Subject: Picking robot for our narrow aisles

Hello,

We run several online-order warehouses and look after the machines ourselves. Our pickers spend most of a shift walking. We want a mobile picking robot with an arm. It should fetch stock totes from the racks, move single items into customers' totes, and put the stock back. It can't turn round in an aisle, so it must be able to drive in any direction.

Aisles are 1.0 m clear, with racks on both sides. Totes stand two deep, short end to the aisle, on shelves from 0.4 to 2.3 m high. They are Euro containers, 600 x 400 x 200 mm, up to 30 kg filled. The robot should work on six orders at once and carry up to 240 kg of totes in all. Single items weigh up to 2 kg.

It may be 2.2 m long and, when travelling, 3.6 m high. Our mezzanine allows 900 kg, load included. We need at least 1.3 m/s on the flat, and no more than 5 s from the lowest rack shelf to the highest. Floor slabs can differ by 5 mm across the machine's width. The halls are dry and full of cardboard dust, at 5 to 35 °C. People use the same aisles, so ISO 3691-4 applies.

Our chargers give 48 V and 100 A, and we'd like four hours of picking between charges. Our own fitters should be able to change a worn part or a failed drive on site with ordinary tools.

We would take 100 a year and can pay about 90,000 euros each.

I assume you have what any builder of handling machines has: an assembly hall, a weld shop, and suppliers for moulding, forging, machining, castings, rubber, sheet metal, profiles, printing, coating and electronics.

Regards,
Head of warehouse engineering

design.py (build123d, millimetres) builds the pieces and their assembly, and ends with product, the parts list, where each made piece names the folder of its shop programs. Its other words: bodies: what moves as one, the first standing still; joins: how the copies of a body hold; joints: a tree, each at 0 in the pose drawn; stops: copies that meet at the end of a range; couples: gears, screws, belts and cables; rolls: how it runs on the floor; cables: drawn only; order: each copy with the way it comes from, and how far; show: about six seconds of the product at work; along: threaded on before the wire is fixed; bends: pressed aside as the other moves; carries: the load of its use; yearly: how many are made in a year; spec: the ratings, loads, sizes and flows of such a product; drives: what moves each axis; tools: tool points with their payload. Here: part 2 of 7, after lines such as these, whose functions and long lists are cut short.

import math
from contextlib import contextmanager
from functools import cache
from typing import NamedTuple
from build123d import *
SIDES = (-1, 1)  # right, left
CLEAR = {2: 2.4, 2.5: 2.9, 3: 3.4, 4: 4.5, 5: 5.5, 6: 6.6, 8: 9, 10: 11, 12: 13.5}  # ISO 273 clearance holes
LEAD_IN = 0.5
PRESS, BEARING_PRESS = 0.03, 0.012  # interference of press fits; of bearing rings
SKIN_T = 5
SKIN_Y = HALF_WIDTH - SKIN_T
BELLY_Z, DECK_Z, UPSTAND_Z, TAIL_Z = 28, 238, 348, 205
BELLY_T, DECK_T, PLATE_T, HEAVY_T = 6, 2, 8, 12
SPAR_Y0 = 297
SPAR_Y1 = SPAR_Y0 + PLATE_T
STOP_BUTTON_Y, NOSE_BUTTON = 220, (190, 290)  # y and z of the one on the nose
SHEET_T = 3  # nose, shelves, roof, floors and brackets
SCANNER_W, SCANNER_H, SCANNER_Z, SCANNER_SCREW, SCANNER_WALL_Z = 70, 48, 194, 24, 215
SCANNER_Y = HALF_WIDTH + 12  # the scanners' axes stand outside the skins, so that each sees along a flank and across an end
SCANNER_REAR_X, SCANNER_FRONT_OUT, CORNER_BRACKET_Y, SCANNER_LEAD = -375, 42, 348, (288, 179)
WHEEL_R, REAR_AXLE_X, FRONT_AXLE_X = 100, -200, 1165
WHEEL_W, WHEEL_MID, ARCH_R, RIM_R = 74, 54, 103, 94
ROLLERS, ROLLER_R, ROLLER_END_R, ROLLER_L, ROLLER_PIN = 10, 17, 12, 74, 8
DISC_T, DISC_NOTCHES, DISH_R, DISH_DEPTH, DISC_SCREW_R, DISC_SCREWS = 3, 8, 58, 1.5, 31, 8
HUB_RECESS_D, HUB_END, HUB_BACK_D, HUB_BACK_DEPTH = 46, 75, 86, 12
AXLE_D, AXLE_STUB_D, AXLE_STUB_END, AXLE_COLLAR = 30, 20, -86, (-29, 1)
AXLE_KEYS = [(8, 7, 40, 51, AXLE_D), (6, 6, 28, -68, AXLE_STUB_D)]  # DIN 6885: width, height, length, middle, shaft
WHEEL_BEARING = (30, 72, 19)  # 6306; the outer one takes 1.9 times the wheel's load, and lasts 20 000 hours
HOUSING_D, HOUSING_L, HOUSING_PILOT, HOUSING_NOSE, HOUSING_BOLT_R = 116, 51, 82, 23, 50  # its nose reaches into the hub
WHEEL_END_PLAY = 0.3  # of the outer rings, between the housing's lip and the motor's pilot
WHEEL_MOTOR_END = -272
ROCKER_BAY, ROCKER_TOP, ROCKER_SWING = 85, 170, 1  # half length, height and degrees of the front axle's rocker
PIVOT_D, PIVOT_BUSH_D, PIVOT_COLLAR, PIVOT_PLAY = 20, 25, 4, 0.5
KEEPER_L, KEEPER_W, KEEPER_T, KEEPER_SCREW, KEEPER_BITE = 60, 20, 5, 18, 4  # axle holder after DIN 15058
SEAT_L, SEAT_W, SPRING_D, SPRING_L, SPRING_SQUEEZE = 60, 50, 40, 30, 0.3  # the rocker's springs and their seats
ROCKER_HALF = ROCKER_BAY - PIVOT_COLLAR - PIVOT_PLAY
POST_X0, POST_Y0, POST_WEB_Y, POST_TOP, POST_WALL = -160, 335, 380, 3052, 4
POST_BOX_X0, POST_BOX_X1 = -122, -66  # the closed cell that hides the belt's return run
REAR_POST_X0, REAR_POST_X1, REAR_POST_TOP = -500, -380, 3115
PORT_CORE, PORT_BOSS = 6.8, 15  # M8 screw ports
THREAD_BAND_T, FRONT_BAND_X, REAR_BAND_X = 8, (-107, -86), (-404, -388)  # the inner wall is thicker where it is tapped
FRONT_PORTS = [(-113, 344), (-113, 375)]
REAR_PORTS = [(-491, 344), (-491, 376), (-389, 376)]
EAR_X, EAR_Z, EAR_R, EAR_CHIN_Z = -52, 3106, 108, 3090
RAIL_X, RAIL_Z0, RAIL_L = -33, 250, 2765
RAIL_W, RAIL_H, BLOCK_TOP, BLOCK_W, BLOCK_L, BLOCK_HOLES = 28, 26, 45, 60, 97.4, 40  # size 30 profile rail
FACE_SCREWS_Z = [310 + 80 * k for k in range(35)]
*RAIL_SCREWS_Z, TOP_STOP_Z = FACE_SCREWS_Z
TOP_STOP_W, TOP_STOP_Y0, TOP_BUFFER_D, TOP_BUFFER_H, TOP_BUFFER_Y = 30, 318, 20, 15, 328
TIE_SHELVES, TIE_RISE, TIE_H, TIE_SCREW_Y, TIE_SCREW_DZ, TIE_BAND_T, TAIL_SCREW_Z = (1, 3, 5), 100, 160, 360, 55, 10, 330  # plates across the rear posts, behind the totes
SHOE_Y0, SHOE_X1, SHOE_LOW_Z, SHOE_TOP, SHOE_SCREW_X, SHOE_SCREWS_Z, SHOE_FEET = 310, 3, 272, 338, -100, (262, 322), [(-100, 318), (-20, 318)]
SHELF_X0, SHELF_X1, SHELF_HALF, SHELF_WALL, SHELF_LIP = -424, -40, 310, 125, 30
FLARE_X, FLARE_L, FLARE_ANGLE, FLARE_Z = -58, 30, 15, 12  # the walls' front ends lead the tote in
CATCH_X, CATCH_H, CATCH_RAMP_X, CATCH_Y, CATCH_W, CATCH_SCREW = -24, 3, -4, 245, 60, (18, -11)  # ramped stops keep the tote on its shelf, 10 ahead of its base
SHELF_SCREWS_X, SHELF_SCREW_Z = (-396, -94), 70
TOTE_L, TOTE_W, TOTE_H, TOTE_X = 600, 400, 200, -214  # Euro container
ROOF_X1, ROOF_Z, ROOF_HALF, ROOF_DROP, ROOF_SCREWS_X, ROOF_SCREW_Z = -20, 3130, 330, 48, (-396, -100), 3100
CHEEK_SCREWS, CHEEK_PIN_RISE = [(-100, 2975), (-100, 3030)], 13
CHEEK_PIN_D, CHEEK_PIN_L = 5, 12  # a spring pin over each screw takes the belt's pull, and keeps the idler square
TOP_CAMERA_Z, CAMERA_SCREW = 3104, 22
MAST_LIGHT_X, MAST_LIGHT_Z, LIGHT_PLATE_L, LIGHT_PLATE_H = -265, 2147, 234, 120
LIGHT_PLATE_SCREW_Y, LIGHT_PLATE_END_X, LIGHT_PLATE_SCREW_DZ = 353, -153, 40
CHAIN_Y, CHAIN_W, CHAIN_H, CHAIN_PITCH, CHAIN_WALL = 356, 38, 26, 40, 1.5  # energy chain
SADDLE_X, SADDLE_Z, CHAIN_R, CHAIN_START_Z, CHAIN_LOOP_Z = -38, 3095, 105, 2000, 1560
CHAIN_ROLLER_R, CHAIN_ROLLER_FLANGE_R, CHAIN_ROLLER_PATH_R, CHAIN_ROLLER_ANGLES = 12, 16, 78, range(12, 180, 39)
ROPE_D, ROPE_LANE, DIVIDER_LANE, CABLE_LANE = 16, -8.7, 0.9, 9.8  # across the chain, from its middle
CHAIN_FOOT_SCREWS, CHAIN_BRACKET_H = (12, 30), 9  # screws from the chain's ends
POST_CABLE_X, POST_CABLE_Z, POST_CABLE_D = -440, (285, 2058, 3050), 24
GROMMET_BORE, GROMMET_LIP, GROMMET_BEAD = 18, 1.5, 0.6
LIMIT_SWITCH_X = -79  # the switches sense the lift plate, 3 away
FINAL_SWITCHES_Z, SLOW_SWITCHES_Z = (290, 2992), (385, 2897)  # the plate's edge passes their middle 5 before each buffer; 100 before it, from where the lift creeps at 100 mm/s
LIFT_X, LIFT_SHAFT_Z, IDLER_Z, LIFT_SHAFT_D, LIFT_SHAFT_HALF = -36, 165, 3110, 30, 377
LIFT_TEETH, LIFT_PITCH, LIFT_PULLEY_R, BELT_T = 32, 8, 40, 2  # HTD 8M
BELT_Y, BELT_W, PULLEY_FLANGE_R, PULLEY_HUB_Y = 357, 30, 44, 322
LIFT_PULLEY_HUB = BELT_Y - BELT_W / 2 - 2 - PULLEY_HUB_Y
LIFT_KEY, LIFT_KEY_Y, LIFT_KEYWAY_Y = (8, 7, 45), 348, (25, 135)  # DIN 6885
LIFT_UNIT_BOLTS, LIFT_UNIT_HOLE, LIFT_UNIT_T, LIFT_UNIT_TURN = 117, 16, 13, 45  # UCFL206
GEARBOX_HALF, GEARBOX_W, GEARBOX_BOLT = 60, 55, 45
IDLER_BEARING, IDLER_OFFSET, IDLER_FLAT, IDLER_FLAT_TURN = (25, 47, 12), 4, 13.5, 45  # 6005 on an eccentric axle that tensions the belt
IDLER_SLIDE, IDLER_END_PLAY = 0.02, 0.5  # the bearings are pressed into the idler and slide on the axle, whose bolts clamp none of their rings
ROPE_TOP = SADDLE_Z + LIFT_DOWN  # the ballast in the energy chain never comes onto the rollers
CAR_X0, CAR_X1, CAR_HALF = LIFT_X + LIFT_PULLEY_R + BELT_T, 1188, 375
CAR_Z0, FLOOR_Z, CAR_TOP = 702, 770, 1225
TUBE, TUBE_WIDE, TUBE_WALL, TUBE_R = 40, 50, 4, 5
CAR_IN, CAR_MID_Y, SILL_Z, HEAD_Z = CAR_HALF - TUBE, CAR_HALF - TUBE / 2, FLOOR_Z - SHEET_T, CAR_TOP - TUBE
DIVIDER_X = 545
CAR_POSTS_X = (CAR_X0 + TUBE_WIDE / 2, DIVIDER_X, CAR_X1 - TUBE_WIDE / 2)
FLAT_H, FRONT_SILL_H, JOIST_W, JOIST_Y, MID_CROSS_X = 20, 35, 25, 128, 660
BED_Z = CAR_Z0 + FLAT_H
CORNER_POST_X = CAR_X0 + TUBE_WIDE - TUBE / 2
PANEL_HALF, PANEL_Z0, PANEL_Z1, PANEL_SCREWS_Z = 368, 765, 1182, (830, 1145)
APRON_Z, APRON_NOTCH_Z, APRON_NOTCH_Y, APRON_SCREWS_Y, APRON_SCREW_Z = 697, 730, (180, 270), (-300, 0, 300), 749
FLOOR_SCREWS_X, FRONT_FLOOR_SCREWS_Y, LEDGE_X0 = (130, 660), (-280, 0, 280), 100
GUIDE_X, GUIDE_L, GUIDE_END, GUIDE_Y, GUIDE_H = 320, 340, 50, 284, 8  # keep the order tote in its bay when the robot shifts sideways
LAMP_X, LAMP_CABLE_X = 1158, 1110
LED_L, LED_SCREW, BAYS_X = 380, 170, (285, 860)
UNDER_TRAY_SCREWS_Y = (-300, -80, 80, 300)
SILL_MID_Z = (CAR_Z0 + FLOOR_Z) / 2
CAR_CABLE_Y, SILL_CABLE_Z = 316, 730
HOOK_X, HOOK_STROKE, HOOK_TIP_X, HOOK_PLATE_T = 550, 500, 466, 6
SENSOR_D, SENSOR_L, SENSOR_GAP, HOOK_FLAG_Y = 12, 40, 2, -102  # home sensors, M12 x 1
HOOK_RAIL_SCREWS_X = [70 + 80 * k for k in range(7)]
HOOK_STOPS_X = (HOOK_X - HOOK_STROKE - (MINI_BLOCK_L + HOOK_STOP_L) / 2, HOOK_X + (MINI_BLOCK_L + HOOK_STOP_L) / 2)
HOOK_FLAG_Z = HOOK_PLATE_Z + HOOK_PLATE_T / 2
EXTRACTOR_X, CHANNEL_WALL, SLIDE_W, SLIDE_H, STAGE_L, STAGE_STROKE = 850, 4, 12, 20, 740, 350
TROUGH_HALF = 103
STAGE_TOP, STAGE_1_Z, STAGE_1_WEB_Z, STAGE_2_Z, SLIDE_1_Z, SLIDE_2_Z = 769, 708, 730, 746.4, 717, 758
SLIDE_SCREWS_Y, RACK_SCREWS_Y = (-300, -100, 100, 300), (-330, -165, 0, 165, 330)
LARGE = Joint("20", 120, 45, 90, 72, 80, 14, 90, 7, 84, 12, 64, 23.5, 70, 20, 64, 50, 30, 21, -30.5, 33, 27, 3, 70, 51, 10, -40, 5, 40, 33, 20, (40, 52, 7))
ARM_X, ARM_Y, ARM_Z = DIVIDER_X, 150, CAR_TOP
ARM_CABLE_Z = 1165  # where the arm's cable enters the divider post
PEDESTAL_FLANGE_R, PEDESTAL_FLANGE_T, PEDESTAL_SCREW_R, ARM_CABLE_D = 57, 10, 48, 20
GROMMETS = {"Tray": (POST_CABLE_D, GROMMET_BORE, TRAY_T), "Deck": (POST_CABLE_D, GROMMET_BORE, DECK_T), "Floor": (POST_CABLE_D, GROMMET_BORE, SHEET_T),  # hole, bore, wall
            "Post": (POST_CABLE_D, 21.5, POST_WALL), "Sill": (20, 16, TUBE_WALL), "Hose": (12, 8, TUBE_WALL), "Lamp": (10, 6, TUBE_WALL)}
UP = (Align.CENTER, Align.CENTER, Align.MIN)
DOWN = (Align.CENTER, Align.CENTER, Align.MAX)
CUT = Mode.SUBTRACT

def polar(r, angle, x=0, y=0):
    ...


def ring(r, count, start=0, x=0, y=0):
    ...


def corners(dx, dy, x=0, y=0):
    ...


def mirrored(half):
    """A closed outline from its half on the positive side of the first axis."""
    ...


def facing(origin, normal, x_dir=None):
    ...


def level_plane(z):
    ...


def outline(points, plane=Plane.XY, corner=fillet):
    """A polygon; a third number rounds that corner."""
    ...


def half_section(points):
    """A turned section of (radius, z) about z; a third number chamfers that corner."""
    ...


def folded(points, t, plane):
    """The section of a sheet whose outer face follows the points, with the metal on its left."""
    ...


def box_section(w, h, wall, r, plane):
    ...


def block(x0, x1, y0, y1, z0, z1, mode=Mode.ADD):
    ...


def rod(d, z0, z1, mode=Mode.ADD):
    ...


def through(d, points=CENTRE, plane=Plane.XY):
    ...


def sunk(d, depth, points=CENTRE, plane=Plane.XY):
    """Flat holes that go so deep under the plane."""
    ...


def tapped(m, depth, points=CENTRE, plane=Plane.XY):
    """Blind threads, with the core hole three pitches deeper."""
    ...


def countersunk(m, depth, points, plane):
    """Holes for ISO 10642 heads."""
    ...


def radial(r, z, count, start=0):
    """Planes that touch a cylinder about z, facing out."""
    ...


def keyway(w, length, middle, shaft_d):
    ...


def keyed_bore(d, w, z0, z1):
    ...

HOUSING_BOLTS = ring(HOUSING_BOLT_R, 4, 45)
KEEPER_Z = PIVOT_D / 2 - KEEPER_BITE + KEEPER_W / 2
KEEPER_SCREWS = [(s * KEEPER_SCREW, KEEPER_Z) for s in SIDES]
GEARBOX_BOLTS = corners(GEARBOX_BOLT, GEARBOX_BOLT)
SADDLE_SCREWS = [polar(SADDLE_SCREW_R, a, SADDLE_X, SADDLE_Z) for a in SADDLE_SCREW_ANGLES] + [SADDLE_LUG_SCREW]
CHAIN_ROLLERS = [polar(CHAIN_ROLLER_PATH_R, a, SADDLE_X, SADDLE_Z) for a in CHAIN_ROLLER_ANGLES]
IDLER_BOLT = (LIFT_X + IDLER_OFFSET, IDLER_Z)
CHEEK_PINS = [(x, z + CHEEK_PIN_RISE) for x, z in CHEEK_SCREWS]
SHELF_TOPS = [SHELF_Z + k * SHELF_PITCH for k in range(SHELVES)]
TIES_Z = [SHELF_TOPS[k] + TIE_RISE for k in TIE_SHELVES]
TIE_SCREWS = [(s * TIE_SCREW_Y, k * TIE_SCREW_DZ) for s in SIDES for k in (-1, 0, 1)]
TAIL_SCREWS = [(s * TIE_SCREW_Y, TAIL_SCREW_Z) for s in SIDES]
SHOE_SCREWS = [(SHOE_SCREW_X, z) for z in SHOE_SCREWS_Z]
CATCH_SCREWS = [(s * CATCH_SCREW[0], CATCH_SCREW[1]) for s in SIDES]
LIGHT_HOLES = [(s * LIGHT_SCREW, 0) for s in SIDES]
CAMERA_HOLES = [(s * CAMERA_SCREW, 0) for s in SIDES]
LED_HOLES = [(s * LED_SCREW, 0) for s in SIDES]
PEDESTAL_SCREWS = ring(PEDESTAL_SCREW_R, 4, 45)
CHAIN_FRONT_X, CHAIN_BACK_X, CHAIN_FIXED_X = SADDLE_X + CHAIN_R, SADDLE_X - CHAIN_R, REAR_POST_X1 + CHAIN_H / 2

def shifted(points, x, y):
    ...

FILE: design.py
def scanner_bracket(head):
    """Its wall is x = 0, and the scanner hangs under z = 0."""
    half, (x, y, _) = SCANNER_W / 2 + 5, head.position
    with BuildPart() as bracket:
        extrude(folded([(0, SCANNER_WALL_Z - SCANNER_Z + 9), (0, 0), (x + half, 0)], SHEET_T, Plane.XZ), half, both=True)
        block(x - half + 8, x + half, 0, y + half, 0, SHEET_T)
        through(CLEAR[5], [(s * SCANNER_SCREW, SCANNER_WALL_Z - SCANNER_Z) for s in SIDES], Plane.YZ)
        through(CLEAR[5], SCANNER_HOLES, Plane(head))
    return bracket.part


SCANNER_HOLES = [(0, s * SCANNER_SCREW) for s in SIDES]
REAR_HEAD, FRONT_HEAD = Pos(SCANNER_Y - SPAR_Y1, 0), Pos(SCANNER_FRONT_OUT, SCANNER_Y - CORNER_BRACKET_Y) * Rot(0, 0, 90)


def make_scanner_bracket():
    return scanner_bracket(REAR_HEAD)


def make_corner_bracket():
    return scanner_bracket(FRONT_HEAD)


# ================================================================ wheels: z runs outward along the axle
def make_rocker_beam():
    with BuildPart() as beam:
        extrude(outline(mirrored([(SPAR_Y0, 45 - WHEEL_R), (SPAR_Y0, 45)])), HEAVY_T)
        through(PIVOT_BUSH_D)
    return beam.part


def make_rocker_end():
    with BuildPart() as end:
        extrude(outline(mirrored([(ROCKER_HALF, WHEEL_R - ROCKER_TOP, 5), (ROCKER_HALF, ROCKER_TOP - WHEEL_R, 5)])), PLATE_T)
        through(HOUSING_PILOT + 0.4)
        through(CLEAR[8], HOUSING_BOLTS)
    return end.part


def make_pivot_pin():
    """Runs through both bulkheads, from the rear one's back at z = 0."""
    r, head, tip = (PIVOT_D - 0.04) / 2, -KEEPER_T - 11, 2 * (ROCKER_BAY + PLATE_T) + 2
    with BuildPart() as pin:
        revolve(half_section([(0, head), (r, head, 1), (r, tip, 1), (0, tip)]), Axis.Z)
        block(-r, r, PIVOT_D / 2 - KEEPER_BITE - 0.1, r, -KEEPER_T - 0.1, 0.1, CUT)
    return pin.part


def make_pin_keeper():
    with BuildPart() as keeper:
        with BuildSketch():
            with Locations((0, KEEPER_Z)):
                RectangleRounded(KEEPER_L, KEEPER_W, 2)
        extrude(amount=KEEPER_T)
        through(CLEAR[6], KEEPER_SCREWS)
    return keeper.part


def make_spring_seat():
    with BuildPart() as seat:
        block(-SEAT_L / 2, SEAT_L / 2, -SEAT_W / 2, SEAT_W / 2, 0, PLATE_T)
        through(8)
    return seat.part


def make_rocker_spring():
    with BuildPart() as spring:
        revolve(half_section([(0, -PLATE_T), (4, -PLATE_T), (4, 0), (SPRING_D / 2, 0), (SPRING_D / 2, SPRING_L + SPRING_SQUEEZE, 2), (0, SPRING_L + SPRING_SQUEEZE)]), Axis.Z)
    return spring.part


def make_bearing_housing():
    r, pilot, seat, lip = HOUSING_D / 2, HOUSING_PILOT / 2, WHEEL_BEARING[1] / 2, AXLE_COLLAR[1] + WHEEL_BEARING[2] + WHEEL_END_PLAY
    with BuildPart() as housing:
        revolve(half_section([(seat, -HOUSING_L, 1), (r, -HOUSING_L, 1), (r, 0, 1), (pilot, 0), (pilot, HOUSING_NOSE, 1), (seat - 4, HOUSING_NOSE, LEAD_IN), (seat - 4, lip), (seat, lip)]), Axis.Z)
        through(CLEAR[8], HOUSING_BOLTS)
    return housing.part


def make_wheel_axle():
    r, stub, seat, end = (AXLE_D + BEARING_PRESS) / 2, (AXLE_STUB_D - 0.03) / 2, AXLE_COLLAR[0] - WHEEL_BEARING[2], HUB_END - 1
    slide, outer_seat = AXLE_D / 2 - 0.02, AXLE_COLLAR[1] + WHEEL_BEARING[2]  # the outer bearing slides up to its seat
    with BuildPart() as axle:
        revolve(half_section([(0, AXLE_STUB_END), (stub, AXLE_STUB_END, 1), (stub, seat), (r, seat, 1), (r, AXLE_COLLAR[0]), (r + 4, AXLE_COLLAR[0]), (r + 4, AXLE_COLLAR[1]),
                              (r, AXLE_COLLAR[1]), (r, outer_seat), (slide, outer_seat + 1), (slide, end, 1), (0, end)]), Axis.Z)
        for w, h, length, middle, d in AXLE_KEYS:
            extrude(keyway(w, length, middle, d), h, mode=CUT)
        tapped(10, 22, plane=Plane.XY.offset(end))
    return axle.part


def make_wheel_spacer():
    z0, z1, r = AXLE_COLLAR[1] + WHEEL_BEARING[2], WHEEL_MID - WHEEL_W / 2 + HUB_BACK_DEPTH, AXLE_D / 2 + 0.1
    with BuildPart() as spacer:
        revolve(half_section([(r, z0, LEAD_IN), (19, z0), (19, z1), (r, z1, LEAD_IN)]), Axis.Z)
    return spacer.part


def make_bearing_sleeve():  # holds the two outer rings apart
    r, bore = WHEEL_BEARING[1] / 2 - 0.1, WHEEL_BEARING[1] / 2 - 4
    with BuildPart() as sleeve:
        revolve(half_section([(bore, AXLE_COLLAR[0]), (r, AXLE_COLLAR[0], LEAD_IN), (r, AXLE_COLLAR[1], LEAD_IN), (bore, AXLE_COLLAR[1])]), Axis.Z)
    return sleeve.part


def make_wheel_washer():
    with BuildPart() as washer:
        rod(HUB_RECESS_D - 2, 0, 6)
        through(CLEAR[10])
    return washer.part


def make_wheel_disc():
    with BuildPart() as disc:
        with BuildSketch():
            Circle(RIM_R)
            with PolarLocations(RIM_R, DISC_NOTCHES, 180 / DISC_NOTCHES):
                RectangleRounded(12, 11, 3, mode=CUT)
        extrude(amount=DISC_T)
        sunk(2 * DISH_R, DISH_DEPTH, plane=level_plane(DISC_T))
        through(HUB_RECESS_D)
        through(CLEAR[4], ring(DISC_SCREW_R, DISC_SCREWS))
    return disc.part


def roller_places(hand):
    return [Rot(0, 0, 360 * k / ROLLERS) * Pos(WHEEL_R - ROLLER_R, 0, WHEEL_MID) * Rot(45 * hand, 0, 0) for k in range(ROLLERS)]


def make_mecanum_hub(hand):
    z0, z1, recess = WHEEL_MID - WHEEL_W / 2, WHEEL_MID + WHEEL_W / 2, HUB_RECESS_D / 2
    with BuildPart() as hub:
        revolve(half_section([(0, z0), (RIM_R, z0), (RIM_R, z0 + 14), (60, z0 + 14), (40, z0 + 24), (40, z1 - 24), (60, z1 - 14), (RIM_R, z1 - 14), (RIM_R, z1), (recess, z1), (recess, HUB_END), (0, HUB_END)]), Axis.Z)
        with Locations(*roller_places(hand)):
            Cylinder(ROLLER_R + 0.5, ROLLER_L + 1, mode=CUT)
            Cylinder(ROLLER_PIN / 2, ROLLER_L + 8)
        rod(HUB_BACK_D, z0, z0 + HUB_BACK_DEPTH, CUT)
        keyed_bore(AXLE_D, AXLE_KEYS[0][0], z0, z1)
        sunk(4, 8, ring(DISC_SCREW_R, DISC_SCREWS), Plane.XY.offset(z1))
    return hub.part


def make_mecanum_roller():
    half, bore = ROLLER_L / 2, ROLLER_PIN / 2 + 0.1
    with BuildPart() as roller:
        with BuildSketch(Plane.XZ):
            with BuildLine():
                ThreePointArc((ROLLER_END_R, -half), (ROLLER_R, 0), (ROLLER_END_R, half))
                Polyline((ROLLER_END_R, half), (bore, half), (bore, -half), (ROLLER_END_R, -half))
            make_face()
        revolve(axis=Axis.Z)
    return roller.part


def make_wheel_gearmotor():
    face = -HOUSING_L
    with BuildPart() as motor:
        revolve(half_section([(0, face - 74), (45, face - 74, 2), (45, face - 12), (HOUSING_D / 2, face - 12, 1), (HOUSING_D / 2, face), (WHEEL_BEARING[1] / 2 - 0.02, face),
                              (WHEEL_BEARING[1] / 2 - 0.02, face + 3), (WHEEL_BEARING[1] / 2 - 4, face + 3), (WHEEL_BEARING[1] / 2 - 4, face + 1), (0, face + 1)]), Axis.Z)
        with BuildSketch(Plane.XY.offset(face - 74)):
            RectangleRounded(80, 80, 12)
        extrude(amount=WHEEL_MOTOR_END + 18 - (face - 74))
        rod(66, WHEEL_MOTOR_END, WHEEL_MOTOR_END + 18)  # encoder
        block(-52, -40, -14, 14, WHEEL_MOTOR_END + 25, WHEEL_MOTOR_END + 60)  # hybrid socket
        rod(34.4, AXLE_STUB_END - 6, face + 1, CUT)
        sunk(8, 12, HOUSING_BOLTS, Plane.XY.offset(face))
    return motor.part


def make_wheel_gearmotor_output():
    with BuildPart() as sleeve:
        rod(34, AXLE_STUB_END - 5.8, AXLE_COLLAR[0] - WHEEL_BEARING[2])
        keyed_bore(AXLE_STUB_D, AXLE_KEYS[1][0], AXLE_STUB_END - 2, 0)
    return sleeve.part


# ================================================================ mast: the left post is drawn, the right one is its mirror image
def thread_band(x0, x1):
    with Locations(((x0 + x1) / 2, POST_Y0 + THREAD_BAND_T / 2)):
        Rectangle(x1 - x0, THREAD_BAND_T)


def front_post_section():
    with BuildSketch() as section:
        add(outline([(POST_X0, SKIN_Y), (POST_X0, POST_WEB_Y), (POST_BOX_X0, POST_WEB_Y, 2), (POST_BOX_X0, POST_Y0, 3), (POST_BOX_X1, POST_Y0, 3), (POST_BOX_X1, POST_WEB_Y, 2), (0, POST_WEB_Y), (0, SKIN_Y)]))
        with Locations(((POST_BOX_X0 + POST_BOX_X1) / 2, (POST_Y0 + POST_WALL + POST_WEB_Y) / 2)):
            RectangleRounded(POST_BOX_X1 - POST_BOX_X0 - 2 * POST_WALL, POST_WEB_Y - POST_Y0 - POST_WALL, 1, mode=CUT)
        thread_band(*FRONT_BAND_X)
        with Locations(*FRONT_PORTS):
            Circle(PORT_BOSS / 2)
            Circle(PORT_CORE / 2, mode=CUT)
    return section.sketch


def rear_post_section():
    with BuildSketch() as section:
        with Locations(((REAR_POST_X0 + REAR_POST_X1) / 2, (POST_Y0 + SKIN_Y) / 2)):
            RectangleRounded(REAR_POST_X1 - REAR_POST_X0, SKIN_Y - POST_Y0, 3)
            RectangleRounded(REAR_POST_X1 - REAR_POST_X0 - 2 * POST_WALL, SKIN_Y - POST_Y0 - 2 * POST_WALL, 1, mode=CUT)
        thread_band(*REAR_BAND_X)
        with Locations((REAR_POST_X0 + TIE_BAND_T / 2, TIE_SCREW_Y)):
            Rectangle(TIE_BAND_T, REAR_PORTS[1][1] - REAR_PORTS[0][1])
        with Locations(*REAR_PORTS):
            Circle(PORT_BOSS / 2)
            Circle(PORT_CORE / 2, mode=CUT)
    return section.sketch


POST_INSIDE, POST_FOOT = Plane.XZ.offset(-POST_Y0), facing((0, 0, DECK_Z), (0, 0, -1), (1, 0, 0))
LIMIT_HOLES = [(0, s * 12) for s in SIDES]
LIGHT_PLATE_ENDS = [(LIGHT_PLATE_END_X, s * LIGHT_PLATE_SCREW_DZ) for s in SIDES]


def make_front_post_left():
    with BuildPart() as post:
        extrude(Pos(0, 0, DECK_Z) * front_post_section(), POST_TOP - DECK_Z)
        sunk(8, 25, [(x, -y) for x, y in FRONT_PORTS], POST_FOOT)
        sunk(CLEAR[8], SKIN_Y - POST_WEB_Y, [(RAIL_X, z) for z in FACE_SCREWS_Z], Plane.XZ.offset(-POST_WEB_Y))
        sunk(6, THREAD_BAND_T, CHEEK_SCREWS + SHOE_SCREWS + [(SHELF_SCREWS_X[1], z + SHELF_SCREW_Z) for z in SHELF_TOPS], POST_INSIDE)
        sunk(CHEEK_PIN_D, THREAD_BAND_T, CHEEK_PINS, POST_INSIDE)
        sunk(4, POST_WALL, [p for z in (FINAL_SWITCHES_Z[0], *SLOW_SWITCHES_Z) for p in shifted(LIMIT_HOLES, LIMIT_SWITCH_X, z)], POST_INSIDE)
        sunk(3, SKIN_Y - POST_WEB_Y, shifted(LIGHT_PLATE_ENDS, 0, MAST_LIGHT_Z), Plane.XZ.offset(-POST_WEB_Y))
    return post.part


def make_front_post_right():
    with BuildPart() as post:
        add(mirror(make_front_post_left(), Plane.XZ, mode=Mode.PRIVATE))
    return post.part


def make_rear_post_left():
    front = Plane.YZ.offset(REAR_POST_X1)
    with BuildPart() as post:
        extrude(Pos(0, 0, DECK_Z) * rear_post_section(), REAR_POST_TOP - DECK_Z)
        sunk(8, 25, [(x, -y) for x, y in REAR_PORTS], POST_FOOT)
        sunk(6, THREAD_BAND_T, [(SHELF_SCREWS_X[0], z + SHELF_SCREW_Z) for z in SHELF_TOPS], POST_INSIDE)
        sunk(5, THREAD_BAND_T, [(ROOF_SCREWS_X[0], ROOF_SCREW_Z)], POST_INSIDE)
        sunk(8, TIE_BAND_T, [TAIL_SCREWS[1], *(p for z in TIES_Z for p in shifted(TIE_SCREWS[3:], 0, z))], Plane.YZ.offset(REAR_POST_X0 + TIE_BAND_T))
        sunk(POST_CABLE_D, POST_WALL, [(POST_CABLE_X, z) for z in POST_CABLE_Z[::2]], POST_INSIDE)
        sunk(POST_CABLE_D, POST_WALL, [(CHAIN_Y, POST_CABLE_Z[1])], front)
        sunk(4, POST_WALL, [(CHAIN_Y, CHAIN_START_Z + d) for d in CHAIN_FOOT_SCREWS] + [(LIGHT_PLATE_SCREW_Y, MAST_LIGHT_Z + s * LIGHT_PLATE_SCREW_DZ) for s in SIDES], front)
    return post.part


def make_rear_post_right():
    with BuildPart() as post:
        add(mirror(make_rear_post_left(), Plane.XZ, mode=Mode.PRIVATE))
    return post.part


def make_mast_tie():  # makes a stiff frame of the two rear posts
    with BuildPart() as tie:
        with BuildSketch():
            RectangleRounded(2 * SKIN_Y, TIE_H, 5)
        extrude(amount=SKIN_T)
        through(CLEAR[8], TIE_SCREWS)
    return tie.part


def make_button_tie():
    with BuildPart() as tie:
        add(make_mast_tie())
        through(22.3, [(s * STOP_BUTTON_Y, 0) for s in SIDES])  # IEC 60947 22 mm buttons
    return tie.part


def make_post_shoe_left():
    """An angle between the front post and the pad; it is cut down where the lift plate comes."""
    with BuildPart() as shoe:
        extrude(folded([(SHOE_Y0, DECK_Z), (POST_Y0, DECK_Z), (POST_Y0, SHOE_TOP)], SHEET_T, Plane.YZ.offset(POST_BOX_X0)), SHOE_X1 - POST_BOX_X0)
        block(POST_BOX_X1 - 2, SHOE_X1, SHOE_Y0, POST_Y0, SHOE_LOW_Z, SHOE_TOP, CUT)
        through(CLEAR[6], SHOE_SCREWS, Plane.XZ)
        through(CLEAR[4], shifted(LIMIT_HOLES, LIMIT_SWITCH_X, FINAL_SWITCHES_Z[0]), Plane.XZ)
        through(CLEAR[6], SHOE_FEET)
    return shoe.part


def make_post_shoe_right():
    with BuildPart() as shoe:
        add(mirror(make_post_shoe_left(), Plane.XZ, mode=Mode.PRIVATE))
    return shoe.part


def make_top_stop():
    """Stands on the post's web, z = 0, and carries the buffer that ends the carriage's rise."""
    with BuildPart() as stop:
        block(-TOP_STOP_W / 2, TOP_STOP_W / 2, -TOP_STOP_W / 2, TOP_STOP_W / 2, 0, POST_WEB_Y - TOP_STOP_Y0)
        tapped(8, 18, plane=underside(0))
        tapped(6, 12, [(0, POST_WEB_Y - TOP_BUFFER_Y)], Plane.XZ.offset(TOP_STOP_W / 2))
    return stop.part


def make_post_face():
    front = EAR_X + EAR_R
    with BuildPart() as face:
        with BuildSketch():
            with BuildLine():
                Polyline((POST_X0, EAR_Z), (POST_X0, UPSTAND_Z + 1), (0, UPSTAND_Z + 1), (0, EAR_CHIN_Z), (front, EAR_CHIN_Z), (front, EAR_Z))
                ThreePointArc((front, EAR_Z), (EAR_X, EAR_Z + EAR_R), (POST_X0, EAR_Z))
            make_face()
        extrude(amount=SKIN_T, dir=(0, 0, 1))
        through(CLEAR[8], [(RAIL_X, z) for z in FACE_SCREWS_Z[1:]] + [IDLER_BOLT])
        through(CLEAR[5], SADDLE_SCREWS)
    return face.part


def make_idler_cheek():
    x0, x1, chin, top = POST_BOX_X0, LIFT_X + 24, TOP_STOP_Z + TOP_STOP_W / 2 + 2, IDLER_Z + 22
    with BuildPart() as cheek:
        extrude(outline([(x0, CHEEK_SCREWS[0][1] - 15, 5), (POST_BOX_X1, CHEEK_SCREWS[0][1] - 15, 5), (POST_BOX_X1, chin), (x1, chin, 3), (x1, top, 20), (x0, top, 10)]), POST_Y0 - ROOF_HALF)
        through(CLEAR[6], CHEEK_SCREWS)
        through(CHEEK_PIN_D, CHEEK_PINS)
        through(CLEAR[8], [IDLER_BOLT])
        through(5, [(ROOF_SCREWS_X[1], ROOF_SCREW_Z)])
        through(4, shifted(LIMIT_HOLES, LIMIT_SWITCH_X, FINAL_SWITCHES_Z[1]))
    return cheek.part


def make_chain_saddle():
    """Carries the rollers that the energy chain runs over; a spanner reaches the idler's axle under its arch."""
    outer, inner, lug_x, foot = 88, 60, -30, -4
    with BuildPart() as saddle:
        rod(2 * outer, 0, PLATE_T)
        through(2 * inner)
        block(-inner - 1, lug_x, foot, inner, 0, PLATE_T)
        block(-outer, outer, -outer, foot, 0, PLATE_T, CUT)
        through(5, shifted(SADDLE_SCREWS, -SADDLE_X, -SADDLE_Z))
        through(6, shifted(CHAIN_ROLLERS, -SADDLE_X, -SADDLE_Z))
    return saddle.part


ROLLER_STUD_L = SKIN_Y - PLATE_T - CHAIN_Y + CHAIN_W / 2 + 1.5


def make_chain_roller():
    r, flange, z0, z1 = CHAIN_ROLLER_R, CHAIN_ROLLER_FLANGE_R, 0.5, ROLLER_STUD_L
    with BuildPart() as roller:
        revolve(half_section([(5.1, z0), (flange, z0), (flange, z0 + 1), (r, z0 + 1), (r, z1 - 1), (flange, z1 - 1), (flange, z1), (5.1, z1)]), Axis.Z)
    return roller.part


def make_chain_roller_stud():
    with BuildPart() as stud:
        rod(6, 1 - PLATE_T, 0)
        rod(10, 0, ROLLER_STUD_L)
        extrude(hexagon(4, ROLLER_STUD_L), -4, mode=CUT)
    return stud.part


def make_shelf():
    """The totes stand on z = 0."""
    t, relief, wall_end = SHEET_T, 3 * SHEET_T, FLARE_X - 4
    flare = [polar(FLARE_L, FLARE_ANGLE, FLARE_X, SHELF_HALF), (FLARE_X, SHELF_HALF), (wall_end, SHELF_HALF)]
    with BuildPart() as shelf:
        extrude(folded([(-SHELF_HALF, SHELF_WALL), (-SHELF_HALF, -t), (SHELF_HALF, -t), (SHELF_HALF, SHELF_WALL)], t, Plane.YZ.offset(SHELF_X0 + relief)), wall_end - SHELF_X0 - relief)
        extrude(folded([(SHELF_X0, SHELF_LIP), (SHELF_X0, -t), (SHELF_X1, -t)], t, Plane.XZ), SHELF_HALF - relief, both=True)
        for path in (flare, [(x, -y) for x, y in reversed(flare)]):
            extrude(folded(path, t, level_plane(FLARE_Z)), SHELF_WALL - FLARE_Z)
        through(CLEAR[6], [(x, SHELF_SCREW_Z) for x in SHELF_SCREWS_X], Plane.XZ)
    return shelf.part


def make_shelf_edge():
    with BuildPart() as edge:
        extrude(outline(mirrored([(SHELF_HALF - 3 * SHEET_T, -SHELF_LIP, 3), (SHELF_HALF - 3 * SHEET_T, 0)])), SHEET_T)
        through(CLEAR[4], [p for s in SIDES for p in shifted(CATCH_SCREWS, s * CATCH_Y, 0)])
    return edge.part


def make_tote_stop():
    """Carries the shelf on to a low catch, and leads a returning tote up over it."""
    back = SHELF_X1 + SHEET_T
    with BuildPart() as stop:
        extrude(outline([(back, 0), (CATCH_X, 0), (CATCH_X, CATCH_H), (CATCH_X + 3, CATCH_H), (CATCH_RAMP_X, -CATCH_H), (CATCH_RAMP_X, -2 * CATCH_H), (CATCH_X + 2, -20), (back, -20)], Plane.XZ), CATCH_W / 2, both=True)
        tapped(4, 11, [(-y, z) for y, z in CATCH_SCREWS], facing((back, 0, 0), (-1, 0, 0), (0, -1, 0)))
    return stop.part


def make_roof():
    """Its top is z = 0."""
    t, relief, side_end = SHEET_T, 3 * SHEET_T, LIFT_X - 20
    with BuildPart() as roof:
        extrude(folded([(ROOF_HALF, -ROOF_DROP), (ROOF_HALF, 0), (-ROOF_HALF, 0), (-ROOF_HALF, -ROOF_DROP)], t, Plane.YZ.offset(REAR_POST_X0 + relief)), side_end - REAR_POST_X0 - relief)
        extrude(folded([(ROOF_X1, -ROOF_DROP), (ROOF_X1, 0), (REAR_POST_X0, 0), (REAR_POST_X0, -ROOF_DROP)], t, Plane.XZ), ROOF_HALF - relief, both=True)
        through(CLEAR[5], [(x, ROOF_SCREW_Z - ROOF_Z) for x in ROOF_SCREWS_X], Plane.XZ)
        sunk(3, t, shifted(CAMERA_HOLES, 0, TOP_CAMERA_Z - ROOF_Z), Plane.YZ.offset(ROOF_X1))
        sunk(8, t, [(0, TOP_CAMERA_Z - ROOF_Z)], Plane.YZ.offset(ROOF_X1))
        sunk(12, t, [(ROOF_X1 - 30, 0)])
    return roof.part


def make_light_plate():
    """Drawn on the left of the mast, about the light's height."""
    with BuildPart() as plate:
        extrude(folded([(REAR_POST_X1 + LIGHT_PLATE_L, POST_WEB_Y), (REAR_POST_X1, POST_WEB_Y), (REAR_POST_X1, LIGHT_PLATE_SCREW_Y - 10)], SHEET_T, Plane.XY), LIGHT_PLATE_H / 2, both=True)
        through(CLEAR[4], [(LIGHT_PLATE_SCREW_Y, s * LIGHT_PLATE_SCREW_DZ) for s in SIDES], Plane.YZ)
        countersunk(3, SHEET_T, LIGHT_PLATE_ENDS, Plane.XZ.offset(SHEET_T - POST_WEB_Y))
        through(3, shifted(LIGHT_HOLES, MAST_LIGHT_X, 0), Plane.XZ)
        through(10, [(MAST_LIGHT_X, 0)], Plane.XZ)
    return plate.part


def make_tote():
    """Euro container with a rim band, ribs and a skirt that the hook reaches under."""
    w, length, wall, inset, skirt, band = TOTE_W, TOTE_L, 2.5, 10, (12, 24), TOTE_H - 46
    with BuildPart() as tote:
        for z0, z1, less in ((0, skirt[1], 40), (skirt[1], TOTE_H, 2 * inset), (skirt[1], skirt[1] + 3, 0), (band, band + 3, 0), (band, TOTE_H, 8), (TOTE_H - 4, TOTE_H, 0)):
            with BuildSketch(Plane.XY.offset(z0)):
                RectangleRounded(w - less, length - less, 14 - less / 4)
            extrude(amount=z1 - z0)
        extrude(box_section(w, length, 4, 14, Plane.XY.offset(skirt[0])), skirt[1] - skirt[0])
        with Locations(*((0, s * y, skirt[1]) for s in SIDES for y in (116, 256))):
            Box(w, 6, TOTE_H - skirt[1], align=UP)
        with Locations(*((s * 150, 0, skirt[1]) for s in SIDES)):
            Box(6, length, TOTE_H - skirt[1], align=UP)
        for z0, less in ((3, 40), (skirt[1] + 3, 2 * inset)):
            with BuildSketch(Plane.XY.offset(z0)):
                RectangleRounded(w - less - 2 * wall, length - less - 2 * wall, 4)
            extrude(amount=TOTE_H, mode=CUT)
    return tote.part


# ================================================================ lift
def make_lift_shaft():
    w, h, length = LIFT_KEY
    with BuildPart() as shaft:
        revolve(half_section([(0, -LIFT_SHAFT_HALF), (LIFT_SHAFT_D / 2 - 0.01, -LIFT_SHAFT_HALF, 1), (LIFT_SHAFT_D / 2 - 0.01, LIFT_SHAFT_HALF, 1), (0, LIFT_SHAFT_HALF)]), Axis.Z)
        for s in SIDES:
            extrude(keyway(w, length, s * LIFT_KEY_Y, LIFT_SHAFT_D), h, mode=CUT)
        extrude(keyway(w, LIFT_KEYWAY_Y[1] - LIFT_KEYWAY_Y[0], sum(LIFT_KEYWAY_Y) / 2, LIFT_SHAFT_D), h, mode=CUT)  # the key slides along it into the gearbox
    return shaft.part


IDLER_HALF = BELT_W / 2 + 3


def make_lift_idler():  # its seats are P7, so that the outer rings stay tight in the warm aluminium
    h, seat, step = IDLER_HALF, (IDLER_BEARING[1] - PRESS) / 2, IDLER_HALF - IDLER_BEARING[2]
    with BuildPart() as idler:
        revolve(half_section([(seat, -h, LEAD_IN), (PULLEY_FLANGE_R, -h), (PULLEY_FLANGE_R, 2 - h), (LIFT_PULLEY_R, 2 - h), (LIFT_PULLEY_R, h - 2), (PULLEY_FLANGE_R, h - 2), (PULLEY_FLANGE_R, h),
                              (seat, h, LEAD_IN), (seat, step), (seat - 2.5, step), (seat - 2.5, -step), (seat, -step)]), Axis.Z)
    return idler.part


IDLER_OUT, IDLER_IN = SKIN_Y - BELT_Y, BELT_Y - POST_Y0  # from the belt's middle to the post's face, and to the cheek


def make_idler_axle():  # its bolts are off centre: turning it by the flats tensions the belt
    r, shoulder = (IDLER_BEARING[0] - IDLER_SLIDE) / 2, -IDLER_HALF - IDLER_END_PLAY
    with BuildPart() as axle:
        revolve(half_section([(0, -IDLER_OUT), (r + 3, -IDLER_OUT, LEAD_IN), (r + 3, shoulder), (r, shoulder), (r, IDLER_IN, LEAD_IN), (0, IDLER_IN)]), Axis.Z)
        for s, end in zip(SIDES, (-IDLER_OUT, IDLER_IN)):
            with Locations(Rot(0, 0, IDLER_FLAT_TURN)):
                block(s * IDLER_FLAT, s * 20, -20, 20, -IDLER_OUT, shoulder, CUT)
            tapped(8, 16, [(IDLER_OFFSET, 0)], facing((0, 0, end), (0, 0, s), (1, 0, 0)))
    return axle.part


def make_idler_collar():
    with BuildPart() as collar:
        rod(IDLER_BEARING[0] + 8, 0, IDLER_IN - IDLER_HALF)
        through(IDLER_BEARING[0] + 0.3)
    return collar.part


def make_lift_gearmotor():
    """The hollow shaft runs along z, the motor along x."""
    with BuildPart() as motor:
        with BuildSketch():
            RectangleRounded(2 * GEARBOX_HALF, 2 * GEARBOX_HALF, 8)
        extrude(amount=GEARBOX_W, both=True)
        with BuildSketch(Plane.YZ.offset(GEARBOX_HALF)):
            RectangleRounded(100, 100, 14)
        extrude(amount=235)
        with Locations(Plane.YZ.offset(GEARBOX_HALF + 235)):
            rod(80, 0, 25)  # multi-turn encoder
        block(225, 270, -16, 16, -64, -50)  # sockets
        through(45.4)
        sunk(8, 14, GEARBOX_BOLTS, facing((0, 0, -GEARBOX_W), (0, 0, -1), (1, 0, 0)))
    return motor.part


def make_lift_gearmotor_output():
    with BuildPart() as sleeve:
        rod(45, 1 - GEARBOX_W, GEARBOX_W + 16)
        rod(52, GEARBOX_W + 1, GEARBOX_W + 16)
        keyed_bore(LIFT_SHAFT_D, LIFT_KEY[0], -GEARBOX_W, GEARBOX_W + 16)
        sunk(6, 10, plane=radial(26, GEARBOX_W + 8, 1)[0])
    return sleeve.part


def make_flange_unit():
    """UCFL206: the housing stands on z = 0."""
    with BuildPart() as housing:
        with BuildSketch():
            with BuildLine():
                CenterArc((0, 0), 40, 0, 360)
                for s in SIDES:
                    CenterArc((s * LIFT_UNIT_BOLTS / 2, 0), 15.5, 0, 360)
            make_hull()
        extrude(amount=LIFT_UNIT_T)
        rod(76, 0, 31)
        through(45)
        through(LIFT_UNIT_HOLE, ring(LIFT_UNIT_BOLTS / 2, 2))
    return housing.part


def make_flange_unit_ring():
    with BuildPart() as inner:
        rod(44.6, 2, 40)
        through(LIFT_SHAFT_D)
        sunk(6, 10, plane=radial(22.3, 35.5, 1, 90)[0])
    return inner.part


def toothed_pulley(r, teeth, groove, face, flange_r, hub_d, hub_l):
    """Hub, flange, teeth and flange, from z = 0 up."""
    with BuildPart() as pulley:
        with BuildSketch(Plane.XY.offset(hub_l)):
            Circle(r)
            with PolarLocations(r - groove / 8, teeth):
                Circle(groove / 2, mode=CUT)
        extrude(amount=face + 3)
        for z in (hub_l, hub_l + face + 1.5):
            rod(2 * flange_r, z, z + 1.5)
        rod(hub_d, 0, hub_l)
    return pulley.part

def make_lift_pulley():
    with BuildPart() as pulley:
        add(toothed_pulley(LIFT_PULLEY_R, LIFT_TEETH, 5.4, BELT_W + 1, PULLEY_FLANGE_R, 56, LIFT_PULLEY_HUB))
        keyed_bore(LIFT_SHAFT_D, LIFT_KEY[0], 0, 3 * BELT_W)
        sunk(6, 16, plane=radial(28, LIFT_PULLEY_HUB / 2, 1, 90)[0])
    return pulley.part


def belt(centres, r, width):
    with BuildPart() as band:
        with BuildSketch():
            SlotCenterToCenter(centres, 2 * (r + BELT_T))
            SlotCenterToCenter(centres, 2 * r, mode=CUT)
        extrude(amount=width / 2, both=True)
    return band.part


def make_lift_belt():  # cut from the roll and threaded through the post; its two ends meet in the anchor, and it is drawn closed
    return belt(IDLER_Z - LIFT_SHAFT_Z, LIFT_PULLEY_R, BELT_W)


def rail_section(w, h, play=0.0):
    groove = w / 7.5
    return outline(mirrored([(w / 2 + play, 0), (w / 2 + play, 0.35 * h), (w / 2 - groove + play, 0.5 * h), (w / 2 - groove + play, 0.62 * h), (w / 2 + play, 0.78 * h), (w / 2 + play, h + play)]), Plane.YZ)


def make_lift_rail():
    """Along x, tapped from below."""
    with BuildPart() as rail:
        extrude(rail_section(RAIL_W, RAIL_H), RAIL_L, dir=(1, 0, 0))
        with Locations(*((z - RAIL_Z0, 0) for z in RAIL_SCREWS_Z)):
            rod(8, 0, 17, CUT)
    return rail.part


def guide_block(length, w, top, rail_w, rail_h, holes, m, deep):
    with BuildPart() as guide:
        block(-0.36 * length, 0.36 * length, -w / 2, w / 2, top / 4, top)
        block(-length / 2, length / 2, 0.5 - w / 2, w / 2 - 0.5, top / 4, top - 0.6)  # end caps with wipers
        extrude(rail_section(rail_w, rail_h, 0.05), length, both=True, mode=CUT)
        sunk(m, deep, corners(holes / 2, holes / 2), Plane.XY.offset(top))
    return guide.part


def make_lift_block():
    return guide_block(BLOCK_L, BLOCK_W, BLOCK_TOP, RAIL_W, RAIL_H, BLOCK_HOLES, 8, 12)


def energy_chain(path, bracket):
    """Side plates, cross bars and dividers of a chain along a path in the xy plane, centred on z = 0."""
    count = round(path.length / CHAIN_PITCH)
    half, h = path.length / count / 2, CHAIN_H / 2
    spots = [path.position_at(k / count) for k in range(count + 1)]
    links = [Location((a + b) / 2, (0, 0, math.degrees(math.atan2((b - a).Y, (b - a).X)))) for a, b in zip(spots, spots[1:])]
    edges = [[(link * Pos(u, s * v)).position for link in links for u, v in ((0.5 - half, 6), (6 - half, h), (half - 6, h))] + [(links[-1] * Pos(half - 0.5, s * 6)).position] for s in SIDES]
    side = outline([(p.X, p.Y) for p in edges[0] + edges[1][::-1]])
    with BuildPart() as chain:
        with Locations(*links), Locations(*((0, s * (h - CHAIN_WALL / 2 - 0.5)) for s in SIDES)):
            bars = Box(half, CHAIN_WALL, CHAIN_W - CHAIN_WALL, mode=Mode.PRIVATE)
        with Locations(*(link for link in links[2:] if link.position.Y < ROPE_TOP)), Locations((0, 0, DIVIDER_LANE)):
            dividers = Box(half / 2, CHAIN_H - 2 * CHAIN_WALL, CHAIN_WALL, mode=Mode.PRIVATE)
        plates = [extrude(Pos(0, 0, s * CHAIN_W / 2) * side, CHAIN_WALL, dir=(0, 0, -s), mode=Mode.PRIVATE) for s in SIDES]
        add([*plates, *bars.solids(), *dividers.solids(), bracket])
    return chain.part


def chain_path():
    """From the rear post round the hanging loop and over the saddle, in the robot's x and z."""
    loop_r = (CHAIN_BACK_X - CHAIN_FIXED_X) / 2
    with BuildLine() as path:
        Line((CHAIN_FIXED_X, CHAIN_START_Z), (CHAIN_FIXED_X, CHAIN_LOOP_Z))
        ThreePointArc((CHAIN_FIXED_X, CHAIN_LOOP_Z), (CHAIN_FIXED_X + loop_r, CHAIN_LOOP_Z - loop_r), (CHAIN_BACK_X, CHAIN_LOOP_Z))
        Line((CHAIN_BACK_X, CHAIN_LOOP_Z), (CHAIN_BACK_X, SADDLE_Z))
        ThreePointArc((CHAIN_BACK_X, SADDLE_Z), (SADDLE_X, SADDLE_Z + CHAIN_R + 1), (CHAIN_FRONT_X, SADDLE_Z))
    return path.wire()


def make_energy_chain():
    with BuildPart() as bracket:
        block(REAR_POST_X1, REAR_POST_X1 + CHAIN_WALL, CHAIN_START_Z - 9, CHAIN_START_Z + 40, -CHAIN_W / 2, CHAIN_W / 2)
        through(CLEAR[4], [(CHAIN_START_Z + d, 0) for d in CHAIN_FOOT_SCREWS], Plane.YZ)
    return energy_chain(chain_path(), bracket.part)


def make_chain_bracket():
    """Ends the chain's falling run on the carriage's top rail; its bush leads the cable through the rail."""
    front, top = CHAIN_FRONT_X + CHAIN_H / 2, facing((CHAIN_FRONT_X, CAR_TOP, 0), (0, 1, 0), (1, 0, 0))
    with BuildPart() as bracket:
        block(front - CHAIN_H, front, CAR_TOP, CAR_TOP + CHAIN_BRACKET_H, -CHAIN_W / 2, CHAIN_W / 2)
        block(front, front + 40, CAR_TOP, CAR_TOP + CHAIN_WALL, -CHAIN_W / 2, CHAIN_W / 2)
        with Locations(top):
            Cylinder(POST_CABLE_D / 2 - 1.2, TUBE + GROMMET_LIP, align=DOWN)
        through(GROMMET_BORE, plane=top)
        through(CLEAR[4], [(front + d, 0) for d in CHAIN_FOOT_SCREWS], Plane.XZ)
    return bracket.part


# ================================================================ carriage: tubes lie along x, centred on their axis
def car_tube(x0, x1, w, h):
    extrude(box_section(w, h, TUBE_WALL, TUBE_R, Plane.YZ.offset(x0)), x1 - x0)


def mitre(x, way, outer):
    """Cuts a tube's end at 45 degrees; its long side, toward y = outer, ends at x."""
    extrude(outline([(x + way, outer * (TUBE / 2 + 1)), (x + way, -outer * (TUBE / 2 + 1)), (x - way * (TUBE + 1), -outer * (TUBE / 2 + 1))]), TUBE, both=True, mode=CUT)


def wall_face(y):
    """The side of a tube at y, drawn in its x and z."""
    return facing((0, y, 0), (0, math.copysign(1, y), 0), (1, 0, 0))


CHAIN_FEET_X = [CHAIN_FRONT_X + CHAIN_H / 2 + d for d in CHAIN_FOOT_SCREWS]
PEDESTAL_Z = ARM_Z - LARGE.r
LEDGE_Y = CAR_IN - JOIST_W / 2
FLOOR_SCREWS = [(x, s * y) for x in FLOOR_SCREWS_X for y in (JOIST_Y, LEDGE_Y) for s in SIDES]
CAR_HOLE_X = CHAIN_FRONT_X + 8
FLOOR_CABLE_HOLES = [(CAR_HOLE_X, s * CAR_CABLE_Y) for s in SIDES]
GUIDE_HOLES = [(s * (GUIDE_L / 2 - GUIDE_END), 0) for s in SIDES]
FLOOR_JOINT_X = (EXTRACTOR_X - TROUGH_HALF, EXTRACTOR_X + TROUGH_HALF)
FRAME_END_X = MID_CROSS_X + TUBE_WIDE / 2


def top_rail(side, fittings, m):
    with BuildPart() as rail:
        car_tube(CORNER_POST_X - TUBE / 2, CAR_X1, TUBE, TUBE)  # it ends flush with the corner post, clear of the belt under the idler
        mitre(CAR_X1, 1, side)
        through(POST_CABLE_D, [(CHAIN_FRONT_X, 0)])
        sunk(4, TUBE_WALL, [(x, side * (CHAIN_Y - CAR_MID_Y)) for x in CHAIN_FEET_X], Plane.XY.offset(TUBE / 2))
        sunk(m, TUBE_WALL, [p for x in BAYS_X for p in shifted(fittings, x, 0)], wall_face(-side * TUBE / 2))
        if side > 0:
            through(GROMMETS["Hose"][0], [(ARM_X, 0)])  # the arm's hose
    return rail.part


def make_top_rail_left():
    return top_rail(1, LED_HOLES, 4)


def make_top_rail_right():
    return top_rail(-1, CAMERA_HOLES, 3)


def make_top_rail_front():
    with BuildPart() as rail:
        car_tube(-CAR_HALF, CAR_HALF, TUBE, TUBE)
        for s in SIDES:
            mitre(s * CAR_HALF, s, -1)
    return rail.part


def make_top_rail_rear():
    with BuildPart() as rail:
        car_tube(-CAR_IN, CAR_IN, TUBE, TUBE)
        sunk(4, TUBE_WALL, LED_HOLES, wall_face(-TUBE / 2))
    return rail.part


def make_sill_right():
    with BuildPart() as sill:
        car_tube(CAR_X0, FLOOR_JOINT_X[0], TUBE, FLOOR_Z - CAR_Z0)
    return sill.part


def make_sill_left():
    with BuildPart() as sill:
        add(make_sill_right())
        sunk(GROMMETS["Sill"][0], TUBE_WALL, [(DIVIDER_X, 0)], Plane.XY.offset((FLOOR_Z - CAR_Z0) / 2))  # the arm's cable and hose
        sunk(GROMMETS["Sill"][0], TUBE_WALL, [(DIVIDER_X, SILL_CABLE_Z - SILL_MID_Z)], wall_face(-TUBE / 2))
    return sill.part


def make_front_sill():
    with BuildPart() as sill:
        car_tube(FLOOR_JOINT_X[1], CAR_X1, TUBE, FLOOR_Z - CAR_Z0)
        sunk(12, TUBE_WALL, [(LAMP_X, 0)], wall_face(-TUBE / 2))
        sunk(GROMMETS["Lamp"][0], TUBE_WALL, [(LAMP_CABLE_X, 0)], wall_face(TUBE / 2))
    return sill.part


def make_carriage_post():
    """Stands along z, at the robot's heights."""
    with BuildPart() as post:
        extrude(box_section(TUBE_WIDE, TUBE, TUBE_WALL, TUBE_R, Plane.XY.offset(FLOOR_Z)), HEAD_Z - FLOOR_Z)
    return post.part


def make_corner_post():  # leaves room behind it for the belt's clamp
    with BuildPart() as post:
        extrude(box_section(TUBE, TUBE, TUBE_WALL, TUBE_R, Plane.XY.offset(FLOOR_Z)), HEAD_Z - FLOOR_Z)
    return post.part


def make_pedestal_post():
    with BuildPart() as post:
        add(make_carriage_post())
        sunk(ARM_CABLE_D, TUBE_WALL, [(0, ARM_CABLE_Z)], Plane.XZ.offset(TUBE / 2))
    return post.part


def make_pedestal_pad():  # leads the arm's moments into rail and post
    with BuildPart() as pad:
        rod(2 * PEDESTAL_FLANGE_R, 0, HEAVY_T)
        through(ARM_CABLE_D, [(0, ARM_CABLE_Z - PEDESTAL_Z)])
        through(6, PEDESTAL_SCREWS)
    return pad.part


def make_panel_post():
    with BuildPart() as post:
        add(make_carriage_post())
        sunk(4, TUBE_WALL, [(0, z) for z in PANEL_SCREWS_Z], Plane.YZ.offset(TUBE_WIDE / 2))
    return post.part


def make_floor_beam():
    with BuildPart() as beam:
        car_tube(-CAR_IN, CAR_IN, TUBE_WIDE, FLAT_H)
        sunk(4, TUBE_WALL, [(y, 0) for y in UNDER_TRAY_SCREWS_Y], underside(-FLAT_H / 2))
        sunk(4, TUBE_WALL, [(0, CAR_POSTS_X[0] - HOOK_STOPS_X[0])], Plane.XY.offset(FLAT_H / 2))
    return beam.part


def make_middle_beam():
    with BuildPart() as beam:
        block(-CAR_IN, CAR_IN, -TUBE_WIDE / 2, TUBE_WIDE / 2, -FLAT_H / 2, FLAT_H / 2)
        tapped(4, 6, [(y, 0) for y in UNDER_TRAY_SCREWS_Y], underside(-FLAT_H / 2))
        through(7, [(y, SLIDE_1_Z - CAR_Z0 - FLAT_H / 2) for y in SLIDE_SCREWS_Y], Plane.XZ)  # a driver reaches the slide's screws
    return beam.part


def make_front_beam():
    with BuildPart() as beam:
        car_tube(-CAR_IN, CAR_IN, TUBE_WIDE, FRONT_SILL_H)
        sunk(4, TUBE_WALL, [(y, 0) for y in FRONT_FLOOR_SCREWS_Y], Plane.XY.offset(FRONT_SILL_H / 2))
        sunk(4, TUBE_WALL, [(y, APRON_SCREW_Z - SILL_Z + FRONT_SILL_H / 2) for y in APRON_SCREWS_Y], Plane.XZ.offset(TUBE_WIDE / 2))
    return beam.part


def make_hook_bed():
    with BuildPart() as bed:
        car_tube(CAR_X0 + TUBE_WIDE, MID_CROSS_X - TUBE_WIDE / 2, TUBE_WIDE, FLAT_H)
        sunk(3, TUBE_WALL, [(x, 0) for x in HOOK_RAIL_SCREWS_X], Plane.XY.offset(FLAT_H / 2))
        sunk(4, TUBE_WALL, [(HOOK_STOPS_X[1], 0)], Plane.XY.offset(FLAT_H / 2))
    return bed.part


def floor_bearer(x0, h, screws_x):
    with BuildPart() as bearer:
        car_tube(x0, FRAME_END_X, JOIST_W, h)
        sunk(4, TUBE_WALL, [(x, 0) for x in screws_x], Plane.XY.offset(h / 2))
    return bearer.part


def make_floor_joist():
    with BuildPart() as joist:
        add(floor_bearer(CAR_X0, SILL_Z - BED_Z, FLOOR_SCREWS_X))
        through(SENSOR_D, [(HOOK_X, HOOK_FLAG_Z - (BED_Z + SILL_Z) / 2)], Plane.XZ)
    return joist.part


def make_floor_ledge():
    return floor_bearer(LEDGE_X0, FLAT_H, [*FLOOR_SCREWS_X, *(GUIDE_X + x for x, _ in GUIDE_HOLES)])
